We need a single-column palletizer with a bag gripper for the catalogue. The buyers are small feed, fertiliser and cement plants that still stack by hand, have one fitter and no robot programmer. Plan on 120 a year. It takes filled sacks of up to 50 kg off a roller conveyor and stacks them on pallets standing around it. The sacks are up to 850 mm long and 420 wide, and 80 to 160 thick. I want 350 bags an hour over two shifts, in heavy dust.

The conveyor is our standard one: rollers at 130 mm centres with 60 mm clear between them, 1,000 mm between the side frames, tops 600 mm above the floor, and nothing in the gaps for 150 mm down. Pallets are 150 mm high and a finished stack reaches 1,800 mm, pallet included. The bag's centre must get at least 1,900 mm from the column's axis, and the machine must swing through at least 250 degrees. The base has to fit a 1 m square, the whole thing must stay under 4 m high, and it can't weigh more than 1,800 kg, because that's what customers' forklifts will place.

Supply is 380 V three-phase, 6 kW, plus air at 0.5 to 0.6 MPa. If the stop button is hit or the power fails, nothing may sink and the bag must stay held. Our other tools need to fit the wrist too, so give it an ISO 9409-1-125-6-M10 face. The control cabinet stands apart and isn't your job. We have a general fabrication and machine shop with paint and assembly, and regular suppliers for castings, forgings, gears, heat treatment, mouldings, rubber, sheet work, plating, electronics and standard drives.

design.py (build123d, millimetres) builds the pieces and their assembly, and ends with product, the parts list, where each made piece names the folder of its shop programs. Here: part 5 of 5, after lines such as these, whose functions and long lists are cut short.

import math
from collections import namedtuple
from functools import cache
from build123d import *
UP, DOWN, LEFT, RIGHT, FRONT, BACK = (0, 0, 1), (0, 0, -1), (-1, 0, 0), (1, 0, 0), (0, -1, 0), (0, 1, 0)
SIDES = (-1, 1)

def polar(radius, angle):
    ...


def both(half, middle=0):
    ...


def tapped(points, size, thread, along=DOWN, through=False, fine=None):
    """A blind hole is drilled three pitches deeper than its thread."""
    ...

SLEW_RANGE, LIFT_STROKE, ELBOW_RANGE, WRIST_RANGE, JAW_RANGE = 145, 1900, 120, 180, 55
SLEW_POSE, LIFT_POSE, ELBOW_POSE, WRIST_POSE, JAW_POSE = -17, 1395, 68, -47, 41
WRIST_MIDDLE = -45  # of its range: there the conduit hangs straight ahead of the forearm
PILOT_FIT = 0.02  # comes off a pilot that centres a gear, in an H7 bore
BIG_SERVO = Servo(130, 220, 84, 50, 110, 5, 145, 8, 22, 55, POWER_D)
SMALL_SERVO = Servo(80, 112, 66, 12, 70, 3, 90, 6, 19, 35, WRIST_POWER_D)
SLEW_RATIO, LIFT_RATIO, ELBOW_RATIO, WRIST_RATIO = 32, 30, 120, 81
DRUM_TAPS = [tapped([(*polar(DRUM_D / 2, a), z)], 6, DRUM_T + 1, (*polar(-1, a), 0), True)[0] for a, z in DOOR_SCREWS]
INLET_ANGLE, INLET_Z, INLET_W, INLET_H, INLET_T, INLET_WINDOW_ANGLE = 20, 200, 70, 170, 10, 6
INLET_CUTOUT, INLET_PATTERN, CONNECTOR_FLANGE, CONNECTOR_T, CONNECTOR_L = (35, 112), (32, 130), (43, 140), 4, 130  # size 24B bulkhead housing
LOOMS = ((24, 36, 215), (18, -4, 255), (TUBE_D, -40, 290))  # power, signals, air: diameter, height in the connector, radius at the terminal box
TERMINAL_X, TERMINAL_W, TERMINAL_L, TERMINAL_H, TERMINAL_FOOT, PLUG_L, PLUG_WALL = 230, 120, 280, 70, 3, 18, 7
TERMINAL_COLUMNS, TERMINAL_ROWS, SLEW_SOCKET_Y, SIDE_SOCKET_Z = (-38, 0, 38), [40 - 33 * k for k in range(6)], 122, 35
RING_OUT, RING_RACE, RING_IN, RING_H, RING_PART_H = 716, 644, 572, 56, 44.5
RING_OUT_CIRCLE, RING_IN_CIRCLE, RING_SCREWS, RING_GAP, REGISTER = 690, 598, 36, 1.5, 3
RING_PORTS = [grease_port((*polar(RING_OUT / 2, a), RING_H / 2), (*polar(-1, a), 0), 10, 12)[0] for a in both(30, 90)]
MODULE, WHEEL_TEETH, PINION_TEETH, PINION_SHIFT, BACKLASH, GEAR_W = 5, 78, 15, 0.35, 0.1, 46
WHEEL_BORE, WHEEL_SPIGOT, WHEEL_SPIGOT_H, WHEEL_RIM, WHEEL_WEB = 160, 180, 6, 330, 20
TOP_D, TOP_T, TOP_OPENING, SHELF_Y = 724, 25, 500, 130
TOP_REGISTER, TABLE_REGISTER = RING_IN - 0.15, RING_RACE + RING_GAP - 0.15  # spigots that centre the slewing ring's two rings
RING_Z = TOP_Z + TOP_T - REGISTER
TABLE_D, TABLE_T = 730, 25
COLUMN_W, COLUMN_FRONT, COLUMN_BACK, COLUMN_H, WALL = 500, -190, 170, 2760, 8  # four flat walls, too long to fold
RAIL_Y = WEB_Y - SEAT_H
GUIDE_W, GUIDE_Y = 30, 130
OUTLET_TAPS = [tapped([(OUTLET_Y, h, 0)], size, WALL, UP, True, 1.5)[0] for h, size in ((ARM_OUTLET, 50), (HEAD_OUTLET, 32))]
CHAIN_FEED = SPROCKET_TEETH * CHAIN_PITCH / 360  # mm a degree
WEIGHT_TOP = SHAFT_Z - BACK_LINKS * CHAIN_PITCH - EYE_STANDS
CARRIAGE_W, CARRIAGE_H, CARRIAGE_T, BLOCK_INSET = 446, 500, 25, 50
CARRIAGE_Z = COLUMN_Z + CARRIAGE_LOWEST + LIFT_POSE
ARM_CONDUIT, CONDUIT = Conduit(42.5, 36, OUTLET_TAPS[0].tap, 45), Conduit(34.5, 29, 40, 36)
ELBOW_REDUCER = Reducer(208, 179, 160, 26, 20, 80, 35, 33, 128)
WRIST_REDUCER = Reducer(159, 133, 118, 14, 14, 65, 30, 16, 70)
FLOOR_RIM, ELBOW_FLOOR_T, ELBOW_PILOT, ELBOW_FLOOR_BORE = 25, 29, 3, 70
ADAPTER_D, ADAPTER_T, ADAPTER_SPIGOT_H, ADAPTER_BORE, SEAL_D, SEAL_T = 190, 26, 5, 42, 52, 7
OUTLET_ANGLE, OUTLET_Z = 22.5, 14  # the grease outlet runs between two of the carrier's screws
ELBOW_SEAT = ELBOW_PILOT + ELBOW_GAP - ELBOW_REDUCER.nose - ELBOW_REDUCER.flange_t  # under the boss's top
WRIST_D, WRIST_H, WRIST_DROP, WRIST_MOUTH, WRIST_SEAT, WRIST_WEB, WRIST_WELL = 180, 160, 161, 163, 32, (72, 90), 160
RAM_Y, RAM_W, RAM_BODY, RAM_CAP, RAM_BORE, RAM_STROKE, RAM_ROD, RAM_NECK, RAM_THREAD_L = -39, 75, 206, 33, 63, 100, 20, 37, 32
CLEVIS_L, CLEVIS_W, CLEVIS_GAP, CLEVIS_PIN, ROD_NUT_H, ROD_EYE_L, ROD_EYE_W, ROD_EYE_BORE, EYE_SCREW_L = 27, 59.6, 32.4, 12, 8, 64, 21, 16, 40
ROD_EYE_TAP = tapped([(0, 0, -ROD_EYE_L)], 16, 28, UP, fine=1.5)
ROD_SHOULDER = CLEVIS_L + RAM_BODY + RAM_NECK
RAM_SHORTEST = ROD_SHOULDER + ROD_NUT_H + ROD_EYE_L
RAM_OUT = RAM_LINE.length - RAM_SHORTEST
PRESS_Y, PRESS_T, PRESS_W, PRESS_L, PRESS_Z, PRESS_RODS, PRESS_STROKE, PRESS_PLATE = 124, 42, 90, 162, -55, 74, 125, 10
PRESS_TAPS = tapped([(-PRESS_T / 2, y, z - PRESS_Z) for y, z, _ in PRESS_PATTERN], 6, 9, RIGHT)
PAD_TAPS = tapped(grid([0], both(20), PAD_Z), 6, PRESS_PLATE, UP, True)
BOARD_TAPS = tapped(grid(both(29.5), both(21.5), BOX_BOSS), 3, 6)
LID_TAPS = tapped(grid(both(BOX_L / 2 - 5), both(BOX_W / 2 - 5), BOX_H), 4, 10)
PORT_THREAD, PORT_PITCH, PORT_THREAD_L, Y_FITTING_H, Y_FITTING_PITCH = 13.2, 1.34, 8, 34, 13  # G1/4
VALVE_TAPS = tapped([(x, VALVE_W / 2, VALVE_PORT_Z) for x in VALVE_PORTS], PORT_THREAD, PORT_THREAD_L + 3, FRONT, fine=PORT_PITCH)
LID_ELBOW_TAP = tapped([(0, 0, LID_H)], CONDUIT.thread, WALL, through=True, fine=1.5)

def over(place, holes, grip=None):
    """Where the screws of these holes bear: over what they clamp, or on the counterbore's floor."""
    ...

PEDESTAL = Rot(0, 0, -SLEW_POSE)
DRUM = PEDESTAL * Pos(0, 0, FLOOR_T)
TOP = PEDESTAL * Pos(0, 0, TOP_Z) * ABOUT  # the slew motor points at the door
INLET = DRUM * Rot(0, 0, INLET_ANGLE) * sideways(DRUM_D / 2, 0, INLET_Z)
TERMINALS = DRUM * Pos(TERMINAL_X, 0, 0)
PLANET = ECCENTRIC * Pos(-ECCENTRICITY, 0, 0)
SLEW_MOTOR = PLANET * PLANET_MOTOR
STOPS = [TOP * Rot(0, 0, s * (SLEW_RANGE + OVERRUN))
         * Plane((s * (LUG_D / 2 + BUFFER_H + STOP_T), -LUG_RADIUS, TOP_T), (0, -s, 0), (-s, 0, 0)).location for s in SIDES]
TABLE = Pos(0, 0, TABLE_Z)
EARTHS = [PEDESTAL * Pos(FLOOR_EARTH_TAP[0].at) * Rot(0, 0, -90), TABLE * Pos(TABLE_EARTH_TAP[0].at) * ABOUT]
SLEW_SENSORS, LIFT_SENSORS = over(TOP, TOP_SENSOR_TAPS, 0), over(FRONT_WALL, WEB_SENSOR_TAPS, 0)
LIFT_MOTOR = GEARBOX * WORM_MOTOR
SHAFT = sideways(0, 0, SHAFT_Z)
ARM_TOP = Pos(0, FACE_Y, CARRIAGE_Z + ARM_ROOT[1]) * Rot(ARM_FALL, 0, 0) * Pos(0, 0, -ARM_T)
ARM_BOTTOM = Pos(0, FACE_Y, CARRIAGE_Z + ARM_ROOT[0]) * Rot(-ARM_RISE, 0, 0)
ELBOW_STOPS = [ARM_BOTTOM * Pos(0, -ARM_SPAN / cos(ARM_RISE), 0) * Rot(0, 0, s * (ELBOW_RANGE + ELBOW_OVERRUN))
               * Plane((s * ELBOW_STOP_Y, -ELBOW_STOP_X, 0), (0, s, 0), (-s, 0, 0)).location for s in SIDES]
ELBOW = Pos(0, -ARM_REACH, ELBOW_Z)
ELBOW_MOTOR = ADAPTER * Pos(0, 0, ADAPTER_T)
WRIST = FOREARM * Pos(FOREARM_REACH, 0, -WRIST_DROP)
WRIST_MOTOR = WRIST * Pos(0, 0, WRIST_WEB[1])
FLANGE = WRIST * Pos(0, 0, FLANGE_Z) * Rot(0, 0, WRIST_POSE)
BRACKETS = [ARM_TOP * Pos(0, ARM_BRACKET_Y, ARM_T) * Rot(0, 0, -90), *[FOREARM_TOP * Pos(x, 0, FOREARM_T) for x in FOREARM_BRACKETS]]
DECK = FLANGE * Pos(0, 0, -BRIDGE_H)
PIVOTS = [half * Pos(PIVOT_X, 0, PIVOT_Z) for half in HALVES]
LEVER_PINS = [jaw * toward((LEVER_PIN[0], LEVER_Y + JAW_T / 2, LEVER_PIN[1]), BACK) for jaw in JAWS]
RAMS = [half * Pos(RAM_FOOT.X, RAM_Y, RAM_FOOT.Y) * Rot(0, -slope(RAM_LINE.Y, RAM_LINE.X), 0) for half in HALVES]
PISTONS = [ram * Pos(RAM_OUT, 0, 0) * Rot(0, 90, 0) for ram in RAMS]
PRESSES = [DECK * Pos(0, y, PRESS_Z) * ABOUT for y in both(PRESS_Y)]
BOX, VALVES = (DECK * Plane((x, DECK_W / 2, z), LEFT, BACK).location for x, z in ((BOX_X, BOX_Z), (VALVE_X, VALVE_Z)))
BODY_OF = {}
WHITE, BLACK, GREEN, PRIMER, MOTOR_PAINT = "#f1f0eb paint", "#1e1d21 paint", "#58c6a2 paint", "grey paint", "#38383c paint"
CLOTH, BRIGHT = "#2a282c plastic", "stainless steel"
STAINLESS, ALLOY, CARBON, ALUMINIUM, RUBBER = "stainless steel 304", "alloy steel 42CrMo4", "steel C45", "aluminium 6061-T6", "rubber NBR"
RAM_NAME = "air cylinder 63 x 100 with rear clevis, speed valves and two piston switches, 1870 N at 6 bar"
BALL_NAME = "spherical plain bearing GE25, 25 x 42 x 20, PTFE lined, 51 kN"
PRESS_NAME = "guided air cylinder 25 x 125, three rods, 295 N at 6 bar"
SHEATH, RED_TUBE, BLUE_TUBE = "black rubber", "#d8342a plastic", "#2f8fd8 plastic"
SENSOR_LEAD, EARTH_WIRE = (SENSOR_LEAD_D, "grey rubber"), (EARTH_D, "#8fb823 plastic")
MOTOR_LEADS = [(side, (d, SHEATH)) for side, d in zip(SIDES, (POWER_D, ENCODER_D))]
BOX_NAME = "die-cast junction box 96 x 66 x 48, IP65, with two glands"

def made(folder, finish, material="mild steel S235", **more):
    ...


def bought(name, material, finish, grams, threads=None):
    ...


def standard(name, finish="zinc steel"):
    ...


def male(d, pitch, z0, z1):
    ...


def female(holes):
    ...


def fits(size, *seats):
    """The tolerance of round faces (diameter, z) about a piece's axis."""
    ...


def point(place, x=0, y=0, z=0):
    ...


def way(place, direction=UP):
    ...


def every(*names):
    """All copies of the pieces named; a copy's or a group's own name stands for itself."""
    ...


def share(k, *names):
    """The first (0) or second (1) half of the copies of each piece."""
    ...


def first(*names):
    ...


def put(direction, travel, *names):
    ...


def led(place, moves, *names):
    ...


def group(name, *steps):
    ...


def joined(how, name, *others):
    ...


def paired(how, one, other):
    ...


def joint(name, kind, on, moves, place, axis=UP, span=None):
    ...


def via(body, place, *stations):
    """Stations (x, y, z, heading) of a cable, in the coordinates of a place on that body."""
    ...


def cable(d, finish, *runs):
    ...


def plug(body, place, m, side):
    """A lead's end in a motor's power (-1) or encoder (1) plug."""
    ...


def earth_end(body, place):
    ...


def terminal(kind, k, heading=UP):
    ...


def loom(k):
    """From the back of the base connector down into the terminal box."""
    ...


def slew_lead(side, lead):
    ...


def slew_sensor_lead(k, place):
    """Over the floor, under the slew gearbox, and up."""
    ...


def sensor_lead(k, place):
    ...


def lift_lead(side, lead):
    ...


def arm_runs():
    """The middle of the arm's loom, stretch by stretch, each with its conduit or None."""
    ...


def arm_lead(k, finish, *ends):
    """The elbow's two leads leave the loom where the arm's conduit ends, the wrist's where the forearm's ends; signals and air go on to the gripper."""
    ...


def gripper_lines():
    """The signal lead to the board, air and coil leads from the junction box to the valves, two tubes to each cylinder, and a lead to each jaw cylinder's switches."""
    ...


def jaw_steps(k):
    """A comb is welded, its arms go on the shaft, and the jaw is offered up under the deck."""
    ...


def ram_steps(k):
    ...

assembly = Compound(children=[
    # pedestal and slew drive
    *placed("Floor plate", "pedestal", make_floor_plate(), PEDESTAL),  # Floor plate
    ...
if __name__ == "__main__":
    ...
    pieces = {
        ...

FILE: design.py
        "Conduit elbow": bought("swept conduit elbow fitting 90 deg for 42.5, M50 x 1.5", "PA6", "black plastic", 110, male(ARM_CONDUIT.thread, 1.5, 0, -WALL)),
        "Box elbow": bought("swept conduit elbow fitting 90 deg for 34.5, with swivel, M40 x 1.5", "PA6", "black plastic", 70, male(CONDUIT.thread, 1.5, 0, -WALL)),
        "Head gland": bought("split cable gland M32 x 1.5, two ways", "PA6", "white plastic", 32, male(OUTLET_TAPS[1].tap, 1.5, 0, -WALL)),
        "Conduit bracket": made("conduit_bracket", BLACK),
        "Conduit bracket bolt": standard("ISO4017 M6x12", "blackened steel"),
        "Conduit gland": bought("conduit gland M40 x 1.5", "PA6", "dark grey plastic", 50, male(CONDUIT.thread, 1.5, 0, -11)),
        "Gland nut": bought("gland lock nut M40 x 1.5", "PA6", "black plastic", 6, female(tapped([(0, 0, 6)], CONDUIT.thread, 6, fine=1.5))),
        "Arm conduit clip": bought("P-clip 43, nylon", "PA6", "black plastic", 8),
        "Conduit clip": bought("P-clip 35, nylon", "PA6", "black plastic", 7),
        "Clip screw": standard("ISO7380 M6x10", "blackened steel"),
        "Gripper deck": made("gripper_deck", GREEN),
        "Bridge arch": made("bridge_arch", GREEN),
        "Bridge side": made("bridge_side", GREEN),
        "Bridge top": made("bridge_top", GREEN),
        "Bridge screw": standard("ISO4762 M10x25"),
        "Bridge dowel": standard("ISO2338 10x20"),
        "Deck stringer": made("deck_stringer", GREEN),
        "Deck rib": made("deck_rib", GREEN),
        "Cylinder lug": made("cylinder_lug", GREEN),
        "Press bracket": made("press_bracket", GREEN),
        "Bearing seat": made("bearing_seat", "aluminium", ALUMINIUM),
        "Jaw bearing": bought(BALL_NAME, "bearing steel", "steel", 72),
        "Jaw bearing ball": bought(BALL_NAME, "bearing steel", "chrome", 58),
        "Seat bolt": standard("ISO4017 M8x20"),
        "Jaw shaft": made("jaw_shaft", BRIGHT, STAINLESS),
        "Swing arm": made("swing_arm", BRIGHT, STAINLESS),
        "Swing set screw": standard("ISO4026 M6x10"),
        "Jaw lever": made("jaw_lever", BRIGHT, STAINLESS),
        "Finger bar": made("finger_bar", BRIGHT, STAINLESS),
        "Finger post": made("finger_post", BRIGHT, STAINLESS),
        "Finger": made("finger", BRIGHT, STAINLESS),
        "Bar screw": standard("ISO4762 M6x25"),
        "Eye spacer": made("eye_spacer", BRIGHT, STAINLESS),
        "Eye screw": bought("ground pivot bolt 16 x 40, M12, class 12.9", "steel", "steel", 105, male(12, 1.75, -EYE_SCREW_L, -EYE_SCREW_L - 18)),
        "Eye lock nut": standard("ISO4035 M12"),
        "Jaw cylinder": bought(RAM_NAME, "aluminium", "anodised aluminium", 1950),
        "Jaw piston": bought(RAM_NAME, "chromed steel C45", "chrome", 700, male(16, 1.5, ROD_SHOULDER, ROD_SHOULDER + RAM_THREAD_L)),
        "Rod nut": standard("ISO4035 M16x1.5"),
        "Rod eye": bought("female rod end M16 x 1.5, bore 16, 28.5 kN", "steel", "zinc steel", 210, female(ROD_EYE_TAP)),
        "Clevis screw": bought("ground pivot bolt 12 x 60, M10, class 12.9", "steel", "steel", 75, male(10, 1.5, -60, -76)),
        "Clevis nut": standard("ISO7040 M10"),
        "Press cylinder": bought(PRESS_NAME, "aluminium", "anodised aluminium", 1400, female(PRESS_TAPS)),
        "Press slide": bought(PRESS_NAME, "steel", "chrome", 820, female(PAD_TAPS)),
        "Press screw": standard("ISO7380 M6x12"),
        "Press pad": made("press_pad", BRIGHT, STAINLESS),
        "Pad facing": made("pad_facing", "black rubber", RUBBER),
        "Pad screw": standard("ISO7380 M6x12"),
        "Valve block": bought("manifold with two 5/3 double-solenoid valves, exhaust centre, and pilot check valves, G1/4, 24 V 3 W", "aluminium", "aluminium", 800, female(VALVE_TAPS)),
        "Valve screw": standard("ISO4762 M4x16"),
        "Y fitting": bought("push-in Y fitting G1/4, two tubes of 6", "PA6", "white plastic", 22, male(PORT_THREAD, PORT_PITCH, 0, -PORT_THREAD_L)),
        # the box's glands have an insert with a hole for each lead, and its two screws have sealing washers
        "Junction box": bought(BOX_NAME, "aluminium", "#d9d5cc paint", 190, female(BOARD_TAPS + LID_TAPS)),
        "Box screw": standard("ISO7380 M6x8"),
        "Gripper board": made("gripper_board", "green", "FR4"),
        "Board screw": standard("ISO4762 M3x6"),
        "Junction lid": bought("lid of the " + BOX_NAME, "aluminium", "#d9d5cc paint", 125, female(LID_ELBOW_TAP)),
        "Lid screw": standard("ISO4762 M4x20"),
    }

    # Steel is MAG fillet welded, the stainless combs are TIG welded. The column is straightened and stress relieved before it is machined.
    joins = [
        *joined("weld", "Drum", "Floor plate", "Pedestal top", "Pedestal gusset", "Connector boss"),
        *joined("weld", "Floor plate", "Pedestal gusset"),
        *joined("weld", "Pedestal top", "Stop block"),
        *joined("weld", "Turntable", "Front wall", "Left wall", "Right wall", "Back wall", "Slew lug"),
        *joined("weld", "Front wall", "Left wall", "Right wall", "Rail seat", "Head post", "Column rib", "Lift stop"),
        *joined("weld", "Left wall", "Back wall", "Column rib", "Lead guard", *share(0, "Edge strip", "Weight guide", "Lifting ear")),
        *joined("weld", "Right wall", "Back wall", "Column rib", *share(1, "Edge strip", "Weight guide", "Lifting ear")),
        *joined("weld", "Head plate", "Bearing stand"),
        *joined("weld", "Carriage plate", "Arm left side", "Arm right side", "Arm top", "Arm bottom", "Lower gusset", "Side gusset", "Striker"),
        *joined("weld", "Arm left side", "Arm top", "Arm bottom", *share(0, "Lower gusset", "Side gusset")),
        *joined("weld", "Arm right side", "Arm top", "Arm bottom", *share(1, "Lower gusset", "Side gusset")),
        *joined("weld", "Elbow housing", "Elbow floor", "Arm left side", "Arm right side", "Arm top"),
        *joined("weld", "Arm bottom", "Elbow floor", "Elbow stop"),
        *joined("weld", "Forearm side", "Elbow boss", "Wrist boss", "Forearm top", "Forearm bottom"),
        *joined("weld", "Forearm top", "Elbow boss", "Wrist boss"),
        *joined("weld", "Forearm bottom", "Elbow boss", "Wrist boss"),
        *joined("weld", "Gripper deck", "Bridge arch", "Bridge side", "Deck rib", "Deck stringer", "Press bracket"),
        *paired("weld", "Deck rib", "Cylinder lug"),
        *joined("weld", "Bridge top", "Bridge arch", "Bridge side"),
        *[weld for k in range(2) for bar in share(k, "Finger bar") for weld in joined("weld", bar, *share(k, "Finger post"))],
        *paired("weld", "Finger", "Finger post"),
        *paired("press", "Rib grommet", "Column rib"),
        *paired("press", "Jaw bearing", "Bearing seat"),
        *paired("glue", "Pad facing", "Press pad"),
        *paired("press", "Flange dowel", "Tool flange"),  # m6 in H7, a light drive fit, with retaining compound
        *joined("press", "Bridge dowel", "Bridge top"),  # likewise
        *paired("press", "Elbow seal", "Elbow adapter"),
        *joined("clamp", "Lower bellows", "Bellows strip-1", "Bellows strip-3"),  # each strip's bolts squeeze the cloth's end flap
        *joined("clamp", "Upper bellows", "Bellows strip-2", "Bellows strip-4"),
    ]

    # Screws and nuts are set with medium thread lock; the junction box's screws have a nylon patch instead.
    # The reducers' cases and the wrist motor's flange are bedded in liquid gasket
    # Each reducer is filled through its nipple with its plug out. The slewing ring has two nipples; the slew teeth are brushed with grease through the door.
    order = [
        first("Floor plate"), put(UP, 30, "Drum"), put(UP, 330, "Pedestal gusset"), put(way(INLET), 40, "Connector boss"),
        put(UP, 30, "Pedestal top"), put(UP, 30, "Stop block"),
        led(PEDESTAL, [(0, 0, 10), (-TERMINAL_X, 50, 0), (0, 0, 400)], "Terminal box"), led(PEDESTAL, [(0, 0, 110), (-TERMINAL_X, 50, 0), (0, 0, 300)], "Terminal box screw"),
        *[led(PEDESTAL, [(0, 0, 100), (-150, -150, 0), (0, 0, 300)], copy) for copy in ("Earth lug-1", "Earth screw-1")],
        group("slew drive", first("Slew gearbox", "Slew gearbox output", "Slew gearbox input"), put(UP, 90, "Eccentric flange"), put(UP, 40, "Slew gearbox screw")),
        led(TOP, [(0, 0, -65), (0, -220, 0), (0, 0, 350)], "@slew drive"),
        *[led(TOP, [(0, 0, -135), (0, -260, 0), (0, 0, 350)], name) for name in ("Eccentric washer", "Eccentric screw")],
        put(way(SLEW_MOTOR), 560, "Slew motor", "Slew motor rotor"), put(way(SLEW_MOTOR), 560, "Slew motor screw"),
        put(UP, 70, "Slew pinion"), put(UP, 20, "Pinion retainer"), put(UP, 40, "Pinion bolt"),
        *[put(way(STOPS[k]), 20, f"Buffer-{k + 1}") for k in (0, 1)], put(UP, 50, *share(0, "Limit sensor")),
        put(way(INLET), 40, "Base connector"), put(way(INLET), 110, "Connector screw"),
        put(UP, 70, "Slewing ring inner", "Slewing ring outer"), put(UP, 80, "Ring bolt"),
        *[put(way(at), 20, f"Grease nipple-{k + 1}") for k, at in enumerate(over(Pos(), RING_PORTS, 0))],
        group("column", first("Front wall"), *[put(FRONT, 70, *every("Rail seat")[k::2]) for k in (0, 1)],
              put(FRONT, 70, "Head post", "Lift stop"), put(BACK, 30, "Column rib"),
              put(LEFT, 30, "Left wall"), put(RIGHT, 30, "Right wall"), put(RIGHT, 30, "Lead guard"), put(BACK, 70, "Weight guide"), put(BACK, 30, "Back wall"),
              put(FRONT, 30, "Edge strip"), put(LEFT, 30, "Lifting ear-1"), put(RIGHT, 30, "Lifting ear-2"), put(DOWN, 30, "Turntable"),
              put(DOWN, 30, "Slew wheel", "Slew lug"), put(DOWN, 70, "Wheel screw")),
        put(UP, 80, "@column"), put(UP, 40, "Turntable screw", "Access plug"),
        put(UP, 2800, "Earth lug-2"), put(UP, 2800, "Earth screw-2"), led(Pos(), [(0, 0, 15), (0, 110, 0), (0, 0, 2500)], "Rib grommet"),
        put(FRONT, 80, "Rail"), put(FRONT, 80, "Rail screw"), put(UP, 1200, "Guide block"),
        put(UP, 20, "Buffer-3"), put(DOWN, 20, "Buffer-4"), put(FRONT, 120, *share(1, "Limit sensor")),
        put(FRONT, 120, "Chain feeler"), put(FRONT, 120, "Feeler bolt"),
        group("counterweight", first("Weight end plate-1"), *[put(UP, 30, slab) for slab in every("Weight slab")], put(UP, 30, "Weight end plate-2"),
              put(UP, 640, "Tie rod"), put(DOWN, 40, *share(0, "Tie nut", "Weight shoe")), put(UP, 40, *share(1, "Tie nut", "Weight shoe")),
              put(DOWN, 50, *share(0, "Shoe screw")), put(UP, 50, *share(1, "Shoe screw")),
              put(UP, 30, *share(1, "Chain lock nut")), put(UP, 60, *share(1, "Chain anchor"))),
        put(UP, 2250, "@counterweight"),
        group("arm", first("Carriage plate"), put(BACK, 30, "Striker"), put(FRONT, 30, "Arm bottom", "Arm top"),
              put(LEFT, 30, "Arm left side"), put(RIGHT, 30, "Arm right side"), put(FRONT, 80, "Elbow floor"), put(UP, 160, "Elbow housing"),
              put(DOWN, 200, "Lower gusset"), put(FRONT, 150, "Side gusset"), put(DOWN, 30, "Elbow stop"), *[put(way(ELBOW_STOPS[k]), 20, f"Buffer-{k + 5}") for k in (0, 1)],
              put(BACK, 30, "Anchor block"), put(FRONT, 170, "Anchor block screw"),
              put(UP, 30, *share(0, "Chain lock nut")), put(UP, 60, *share(0, "Chain anchor"))),
        put(FRONT, 150, "@arm"), put(FRONT, 40, "Block screw"),
        group("head", first("Head plate"), put(UP, 30, "Bearing stand"),
              group("lift drive", first("Sprocket shaft"), put(BACK, 20, "Shaft key", "Drive key"),
                    put(RIGHT, 300, "Lift gearbox", "Lift gearbox wheel", "Lift gearbox worm"), put(LEFT, 150, "Sprocket-1"), put(RIGHT, 150, "Sprocket-2"),
                    put(UP, 30, "Sprocket set screw-1"), put(DOWN, 30, "Sprocket set screw-2"),
                    put(LEFT, 70, *share(0, "Pillow block", "Pillow block ring")), put(RIGHT, 70, *share(1, "Pillow block", "Pillow block ring"))),
              put(UP, 100, "@lift drive"), put(DOWN, 50, "Lift gearbox screw"), put(UP, 100, "Pillow washer"), put(UP, 130, "Pillow bolt"),
              put(UP, 20, "Pillow set screw"), put(BACK, 70, "Lift motor", "Lift motor rotor"), put(BACK, 280, "Lift motor screw")),
        put(UP, 40, "@head"), put(UP, 50, "Head screw"), {"put": every("Lift chain"), "in_place": "threaded"},
        group("forearm", first("Forearm bottom"), put(UP, 30, "Elbow boss", "Wrist boss"), put(UP, 170, "Forearm side"), put(UP, 30, "Forearm top"),
              put(UP, 100, "Elbow reducer case", "Elbow reducer carrier"), put(UP, 60, "Elbow case screw"),
              put(DOWN, 100, "Wrist reducer case", "Wrist reducer carrier"), put(DOWN, 50, "Wrist case screw"),
              group("cap", first("Grease cap"), put(UP, 30, "Cap O-ring"), put(DOWN, 20, "Grease nipple-3")), put(DOWN, 110, "@cap"), put(DOWN, 90, "Grease cap screw"),
              put(way(WRIST, BACK), 20, "Grease nipple-4"), put(DOWN, 20, "Grease plug-2"), put(DOWN, 30, "Elbow cover"), put(DOWN, 30, "Elbow cover screw")),
        put(DOWN, 20, "Elbow O-ring-1"), put(DOWN, 70, "@forearm"), put(UP, 200, "Elbow carrier screw", "Elbow O-ring-2"),
        group("adapter", first("Elbow adapter"), put(UP, 30, "Elbow seal")), put(UP, 170, "@adapter"), put(UP, 170, "Adapter screw"),
        group("elbow drive", first("Elbow motor", "Elbow motor rotor"), put(DOWN, 70, "Elbow input gear"), put(DOWN, 100, "Elbow gear screw")),
        put(UP, 270, "@elbow drive"), put(UP, 280, "Elbow motor screw"), put((*polar(1, OUTLET_ANGLE), 0), 20, "Grease plug-1"),
        group("wrist drive", first("Wrist motor", "Wrist motor rotor"), put(DOWN, 50, "Wrist input gear"), put(DOWN, 60, "Wrist gear screw")),
        put(UP, 160, "@wrist drive"), put(UP, 140, "Wrist motor screw"),
        put(DOWN, 30, "Tool flange"), put(DOWN, 40, "Tool flange screw"), put(DOWN, 30, "Flange dowel", "Centring ring"),
        put(DOWN, 30, "Mount plate"), put(DOWN, 40, "Mount bolt"),
        group("gripper", first("Gripper deck"), put(DOWN, 60, "Deck stringer"), put(UP, 30, "Press bracket", "Deck rib"), put(UP, 30, "Cylinder lug"),
              put(UP, 100, "Bridge side"), put(UP, 160, "Bridge arch"), put(UP, 40, "Bridge top"), put(UP, 30, "Bridge dowel"),
              put(DOWN, 200, "Press cylinder", "Press slide"), put(way(DECK, RIGHT), 20, "Press screw"),
              put(DOWN, 30, "Press pad"), put(DOWN, 30, "Pad facing"), put(DOWN, 30, "Pad screw"), *ram_steps(0), *ram_steps(1),
              *[step for k, ram in enumerate(RAMS) for step in (put(way(ram, FRONT), 80, f"Clevis screw-{k + 1}"), put(way(ram, BACK), 17, f"Clevis nut-{k + 1}"))],
              *jaw_steps(0), put(UP, 30, *share(1, "Seat bolt")), *jaw_steps(1), put(UP, 30, *share(0, "Seat bolt")),
              put(UP, 60, "Eye spacer"), *[put(way(LEVER_PINS[k]), 60, f"Eye screw-{k + 1}") for k in range(2)],
              *[put(way(LEVER_PINS[k], DOWN), 20, f"Eye lock nut-{k + 1}") for k in range(2)],
              put(way(BOX), 30, "Valve block", "Junction box"), put(way(BOX), 60, "Valve screw", "Box screw"), put(UP, 20, "Y fitting"),
              put(way(BOX), 40, "Gripper board"), put(way(BOX), 40, "Board screw"), put(way(BOX), 30, "Junction lid"), put(way(BOX), 30, "Lid screw"),
              put(way(BOX), 30, "Box elbow")),
        put(DOWN, 40, "@gripper"), put(UP, 30, "Bridge screw"),
        put(LEFT, 30, "Conduit elbow", "Head gland", "Fixed drag bracket", "Moving drag bracket"), put(LEFT, 20, "Drag bracket screw"),
        put(LEFT, 100, "Drag chain"), put(BACK, 60, *share(0, "Drag chain screw")), put(FRONT, 60, *share(1, "Drag chain screw")),
        put(FRONT, 20, *share(0, "Drag chain nut")), put(BACK, 20, *share(1, "Drag chain nut")),
        *[step for k, at in enumerate(BRACKETS) for step in (
            put(way(at), 30, f"Conduit bracket-{k + 1}"), put(way(at), 20, *every("Conduit bracket bolt")[2 * k:2 * k + 2]),
            put(way(at), 30, f"Conduit gland-{k + 1}"), put(way(at, DOWN), 20, f"Gland nut-{k + 1}"))],
        put(UP, 30, "Arm conduit clip", "Conduit clip"), put(way(ARM_TOP), 20, *every("Clip screw")[:2]), put(UP, 20, *every("Clip screw")[2:]),
        put(DOWN, 20, "Arm cover"), put(way(ARM_BOTTOM, DOWN), 20, "Arm cover screw"), put(BACK, 20, "Back cover"), put(BACK, 20, "Back cover screw"),
        put(way(PEDESTAL, BACK), 30, "Pedestal door"), *[put(way(at), 20, f"Door screw-{k + 1}") for k, at in enumerate(over(DRUM, DRUM_TAPS, 0))],
        put(FRONT, 60, "Lower bellows", "Upper bellows"), put(FRONT, 40, "Bellows strip"),
        *[led(Pos(), [(0, 0, z), (0, -40, 0)], *share(k, "Fixed strip bolt"), *share(1 - k, "Moving strip bolt")) for k, z in enumerate((13, -13))],
        put(UP, 30, "Anchor stud"), put(UP, 80, "Anchor washer"), put(UP, 80, "Anchor nut"),
    ]

    # Supply, from the cabinet (left out) through the base connector and the terminal box in the pedestal:
    #   380 V three-phase, 16 A: mains through the safety contactor to four servo drivers, which trip on overload.
    #   24 V DC, 5 A: the cabinet's power supply, for brakes (3 x 0.9 A and 0.4 A), valves (2 x 0.13 A) and sensors.
    #   5 V DC, 0.2 A: from each driver to its encoder.  Air, 0.5 MPa, 0.6 at most: from the cabinet's filter, regulator and soft-start dump valve.
    # The stop button's safety relay cuts the valves' 24 V and dumps the air at once, ramps the four servos down, then opens the contactor and drops the four brakes.
    # Without current each valve springs to its centre and its pilot check valves shut: jaws and pads stop where they are, and a bag stays held.
    # The check valves' release buttons let that air out.
    # Slew, lift (18 A peak), elbow (14 A peak), wrist (7 A peak): drivers 1 to 4. Each motor has a power lead, 4 x 1.5 mm2 (wrist 4 x 0.75) with earth and a pair
    # from its driver's brake output, and a screened encoder lead. Slew, lift and chain sensors: inputs 1 to 8, a three-core lead each.
    # Past the slew's first sensor the speed is held to 20 deg/s, and more than that trips the stop; so does a limit sensor. The elbow creeps in its last 10 degrees too.
    # A chain sensor that loses its feeler trips the stop as well.
    # The valves' four coils: outputs 1 to 4; four piston switches: inputs 9 to 12; all through the twelve-core signal lead and the gripper board.
    # Earth: 6 mm2 from the terminal box's bar to bare spots on pedestal and column; arm and forearm through their motors' earth cores and bare flanges.
    # The leads are pulled through the conduits before their plugs' housings go on.
    cables = [
        cable(40, SHEATH, via("pedestal", INLET, (0, 0, INLET_T + CONNECTOR_L, UP)), via("pedestal", PEDESTAL, (780, 90, 175, (1, -0.7, -0.2)))),
        *[loom(k) for k in range(len(LOOMS))],
        *[slew_lead(side, lead) for side, lead in MOTOR_LEADS],
        *[slew_sensor_lead(k, at) for k, at in enumerate(SLEW_SENSORS)],
        cable(*EARTH_WIRE, earth_end("pedestal", EARTHS[0]), terminal("earth", 0, DOWN)),
        cable(*EARTH_WIRE, earth_end("column", EARTHS[1]), via("column", TABLE, (95, 0, TABLE_T + 18, LEFT), (55, 0, -40, DOWN)),
              via("pedestal", TERMINALS, (-90, TERMINAL_ROWS[1], 284, RIGHT), (TERMINAL_COLUMNS[2], TERMINAL_ROWS[1], 170, DOWN)), terminal("earth", 1, DOWN)),
        *[sensor_lead(k, at) for k, at in enumerate(LIFT_SENSORS)],
        *[lift_lead(side, lead) for side, lead in MOTOR_LEADS],
        *[cable(conduit.d, SHEATH, stretch) for conduit, stretch in arm_runs() if conduit],
        *[arm_lead(k, SHEATH, plug("carriage", ELBOW_MOTOR, BIG_SERVO, side)) for k, side in enumerate(SIDES)],
        *[arm_lead(2 + k, SHEATH, via("forearm", BRACKETS[2], (30 - 8 * side, 70, 55, (0.15, 1, -0.2)), (82 + 4 * side, 120 + 12 * side, 38, (1, 0, -0.15))),
                   plug("forearm", WRIST_MOTOR, SMALL_SERVO, side)) for k, side in enumerate(SIDES)],
        *gripper_lines(),
    ]

    HANDS = ("right", "left")
    product = {
        "name": "Column palletizer robot with bag gripper",
        "yearly": 120,
        "pieces": pieces,
        "bodies": {body: [copy for copy in BODY_OF if BODY_OF[copy] == body] for body in BODY_OF.values()},
        "joins": joins,
        "joints": [
            joint("slew", "hinge", "pedestal", "column", Pos(0, 0, RING_Z + RING_H / 2), span=both(SLEW_RANGE, -SLEW_POSE)),
            joint("lift", "slide", "column", "carriage", Pos(0, RAIL_Y, CARRIAGE_Z + CARRIAGE_H / 2), span=(-LIFT_POSE, LIFT_STROKE - LIFT_POSE)),
            joint("elbow", "hinge", "carriage", "forearm", ELBOW, span=both(ELBOW_RANGE, -ELBOW_POSE)),
            joint("wrist", "hinge", "forearm", "gripper", WRIST, span=both(WRIST_RANGE, WRIST_MIDDLE - WRIST_POSE)),
            joint("slew pinion", "hinge", "pedestal", "slew pinion", PLANET),
            joint("slew rotor", "hinge", "pedestal", "slew rotor", SLEW_MOTOR),
            joint("sprocket shaft", "hinge", "column", "sprocket shaft", SHAFT),
            joint("lift rotor", "hinge", "column", "lift rotor", LIFT_MOTOR),
            joint("counterweight", "slide", "column", "counterweight", Pos(0, GUIDE_Y, WEIGHT_TOP), span=(LIFT_POSE - LIFT_STROKE, LIFT_POSE)),
            joint("elbow rotor", "hinge", "carriage", "elbow rotor", ELBOW_MOTOR),
            joint("wrist rotor", "hinge", "forearm", "wrist rotor", WRIST_MOTOR),
            *[entry for k, hand in enumerate(HANDS) for entry in (
                joint(f"{hand} grip", "slide", f"{hand} cylinder", f"{hand} rod", PISTONS[k], span=(-RAM_OUT, RAM_STROKE - RAM_OUT)),
                joint(f"{hand} jaw", "hinge", "gripper", f"{hand} jaw", PIVOTS[k], FRONT, (-JAW_POSE, JAW_RANGE - JAW_POSE)),
                joint(f"{hand} cylinder", "hinge", "gripper", f"{hand} cylinder", RAMS[k], FRONT))],
            *[joint(name, "slide", "gripper", name, at, DOWN, (0, PRESS_STROKE)) for name, at in zip(("near press", "far press"), PRESSES)],
        ],
        "loops": [{"between": [f"{hand} rod", f"{hand} jaw"], "at": point(PISTONS[k], z=RAM_SHORTEST), "axis": way(RAMS[k], FRONT)} for k, hand in enumerate(HANDS)],
        "couples": [
            {"follows": "slew pinion", "drive": "slew", "ratio": -WHEEL_TEETH / PINION_TEETH, "between": ["Slew pinion-1", "Slew wheel-1"]},
            {"follows": "slew rotor", "drive": "slew pinion", "ratio": SLEW_RATIO, "between": ["Slew gearbox input-1", "Slew gearbox output-1"], "unit": True},
            # the lift chains are open, not closed belts: each is pinned to an anchor on the carriage and one on the counterweight
            {"follows": "sprocket shaft", "drive": "lift", "ratio": -1 / CHAIN_FEED, "between": ["Sprocket-1", "Chain anchor-1"], "belt": "Lift chain-1"},
            {"follows": "counterweight", "drive": "sprocket shaft", "ratio": CHAIN_FEED, "between": ["Chain anchor-4", "Sprocket-2"], "belt": "Lift chain-2"},
            {"follows": "lift rotor", "drive": "sprocket shaft", "ratio": LIFT_RATIO, "between": ["Lift gearbox worm-1", "Lift gearbox wheel-1"], "unit": True},
            {"follows": "elbow rotor", "drive": "elbow", "ratio": -ELBOW_RATIO, "between": ["Elbow input gear-1", "Elbow reducer case-1"], "unit": True},
            {"follows": "wrist rotor", "drive": "wrist", "ratio": WRIST_RATIO, "between": ["Wrist input gear-1", "Wrist reducer carrier-1"], "unit": True},
        ],
        "slings": [[name, "column", "carriage"] for name in ("Lower bellows-1", "Upper bellows-1")],
        "drives": [
            # the drivers limit each motor's torque to these peaks; stretched out with a bag, the slew needs a ramp of 0.4 s or more
            {"joint": "slew", "by": ["Slew motor-1", "Slew motor rotor-1"], "rated": 1400, "peak": 3000, "speed": 70, "brake": True},
            {"joint": "lift", "by": ["Lift motor-1", "Lift motor rotor-1"], "rated": 2170, "peak": 6500, "speed": 700, "brake": True},
            {"joint": "elbow", "by": ["Elbow motor-1", "Elbow motor rotor-1"], "rated": 690, "peak": 2000, "speed": 100, "brake": True},
            {"joint": "wrist", "by": ["Wrist motor-1", "Wrist motor rotor-1"], "rated": 150, "peak": 450, "speed": 200, "brake": True},
            # one valve works both jaws and one both pads, so each pair moves together, from end to end or until it meets the bag
            *[{"joint": f"{hand} grip", "by": share(k, "Jaw cylinder", "Jaw piston"), "rated": 1550, "peak": 1870, "speed": 250}
              for k, hand in enumerate(HANDS)],
            *[{"joint": f"{end} press", "by": share(k, "Press cylinder", "Press slide"), "rated": 245, "peak": 295, "speed": 300}
              for k, end in enumerate(("near", "far"))],
        ],
        "tools": [{"on": "Tool flange-1", "at": point(FLANGE), "payload_kg": 50}],  # a bag; with the gripper the wrist carries over 100 kg
        "cables": cables,
        "order": order,
        "show": [
            {"move": {"lift": -40}, "seconds": 0.3},
            {"move": {"right grip": RAM_STROKE - RAM_OUT, "left grip": RAM_STROKE - RAM_OUT, "near press": 70, "far press": 70}, "seconds": 0.5},
            {"move": {"lift": 480}, "seconds": 1.2},
            {"move": {"slew": -60, "elbow": -50, "wrist": 110}, "seconds": 1.5},
            {"move": {"lift": 60}, "seconds": 1},
            {"move": {"right grip": -RAM_OUT, "left grip": -RAM_OUT, "near press": 0, "far press": 0}, "seconds": 0.6},
            {"move": {"slew": 0, "lift": 0, "elbow": 0, "wrist": 0, "right grip": 0, "left grip": 0}, "seconds": 1.5},
        ],
        "carries": [{"on": every("Finger"), "newtons": 500}],
        "stands": False,
        "mounted": every("Floor plate", "Anchor stud"),
        "tolerances": {
            "Pedestal top": {"features": fits("js8", (TOP_REGISTER, TOP_T - REGISTER / 2))},
            "Turntable": {"features": fits("js8", (TABLE_REGISTER, REGISTER / 2)) + fits("H8", (WHEEL_SPIGOT, TABLE_T / 2))},
            "Elbow floor": {"features": fits("H7", (ELBOW_REDUCER.carrier, ELBOW_PILOT - 1), (ELBOW_FLOOR_BORE, FLOOR_RIM))},
            "Elbow adapter": {"features": fits("H7", (BIG_SERVO.spigot, ADAPTER_T - 3)) + fits("js6", (ELBOW_FLOOR_BORE - PILOT_FIT, -2))},
            "Elbow boss": {"features": fits("H8", (ELBOW_REDUCER.spigot, ELBOW_SEAT - 10))},
            "Wrist boss": {"features": fits("H7", (WRIST_REDUCER.spigot, WRIST_SEAT + 10), (SMALL_SERVO.spigot, WRIST_WEB[1] - 2))},
            "together": [["Mount plate", "Bridge top"]],
        },
        "spec": {"grams": 1565000, "size": [None, None, 3515], "volts": 380, "watts": 6000, "mates": [["Tool flange-1", "PCD 125"]]},
    }
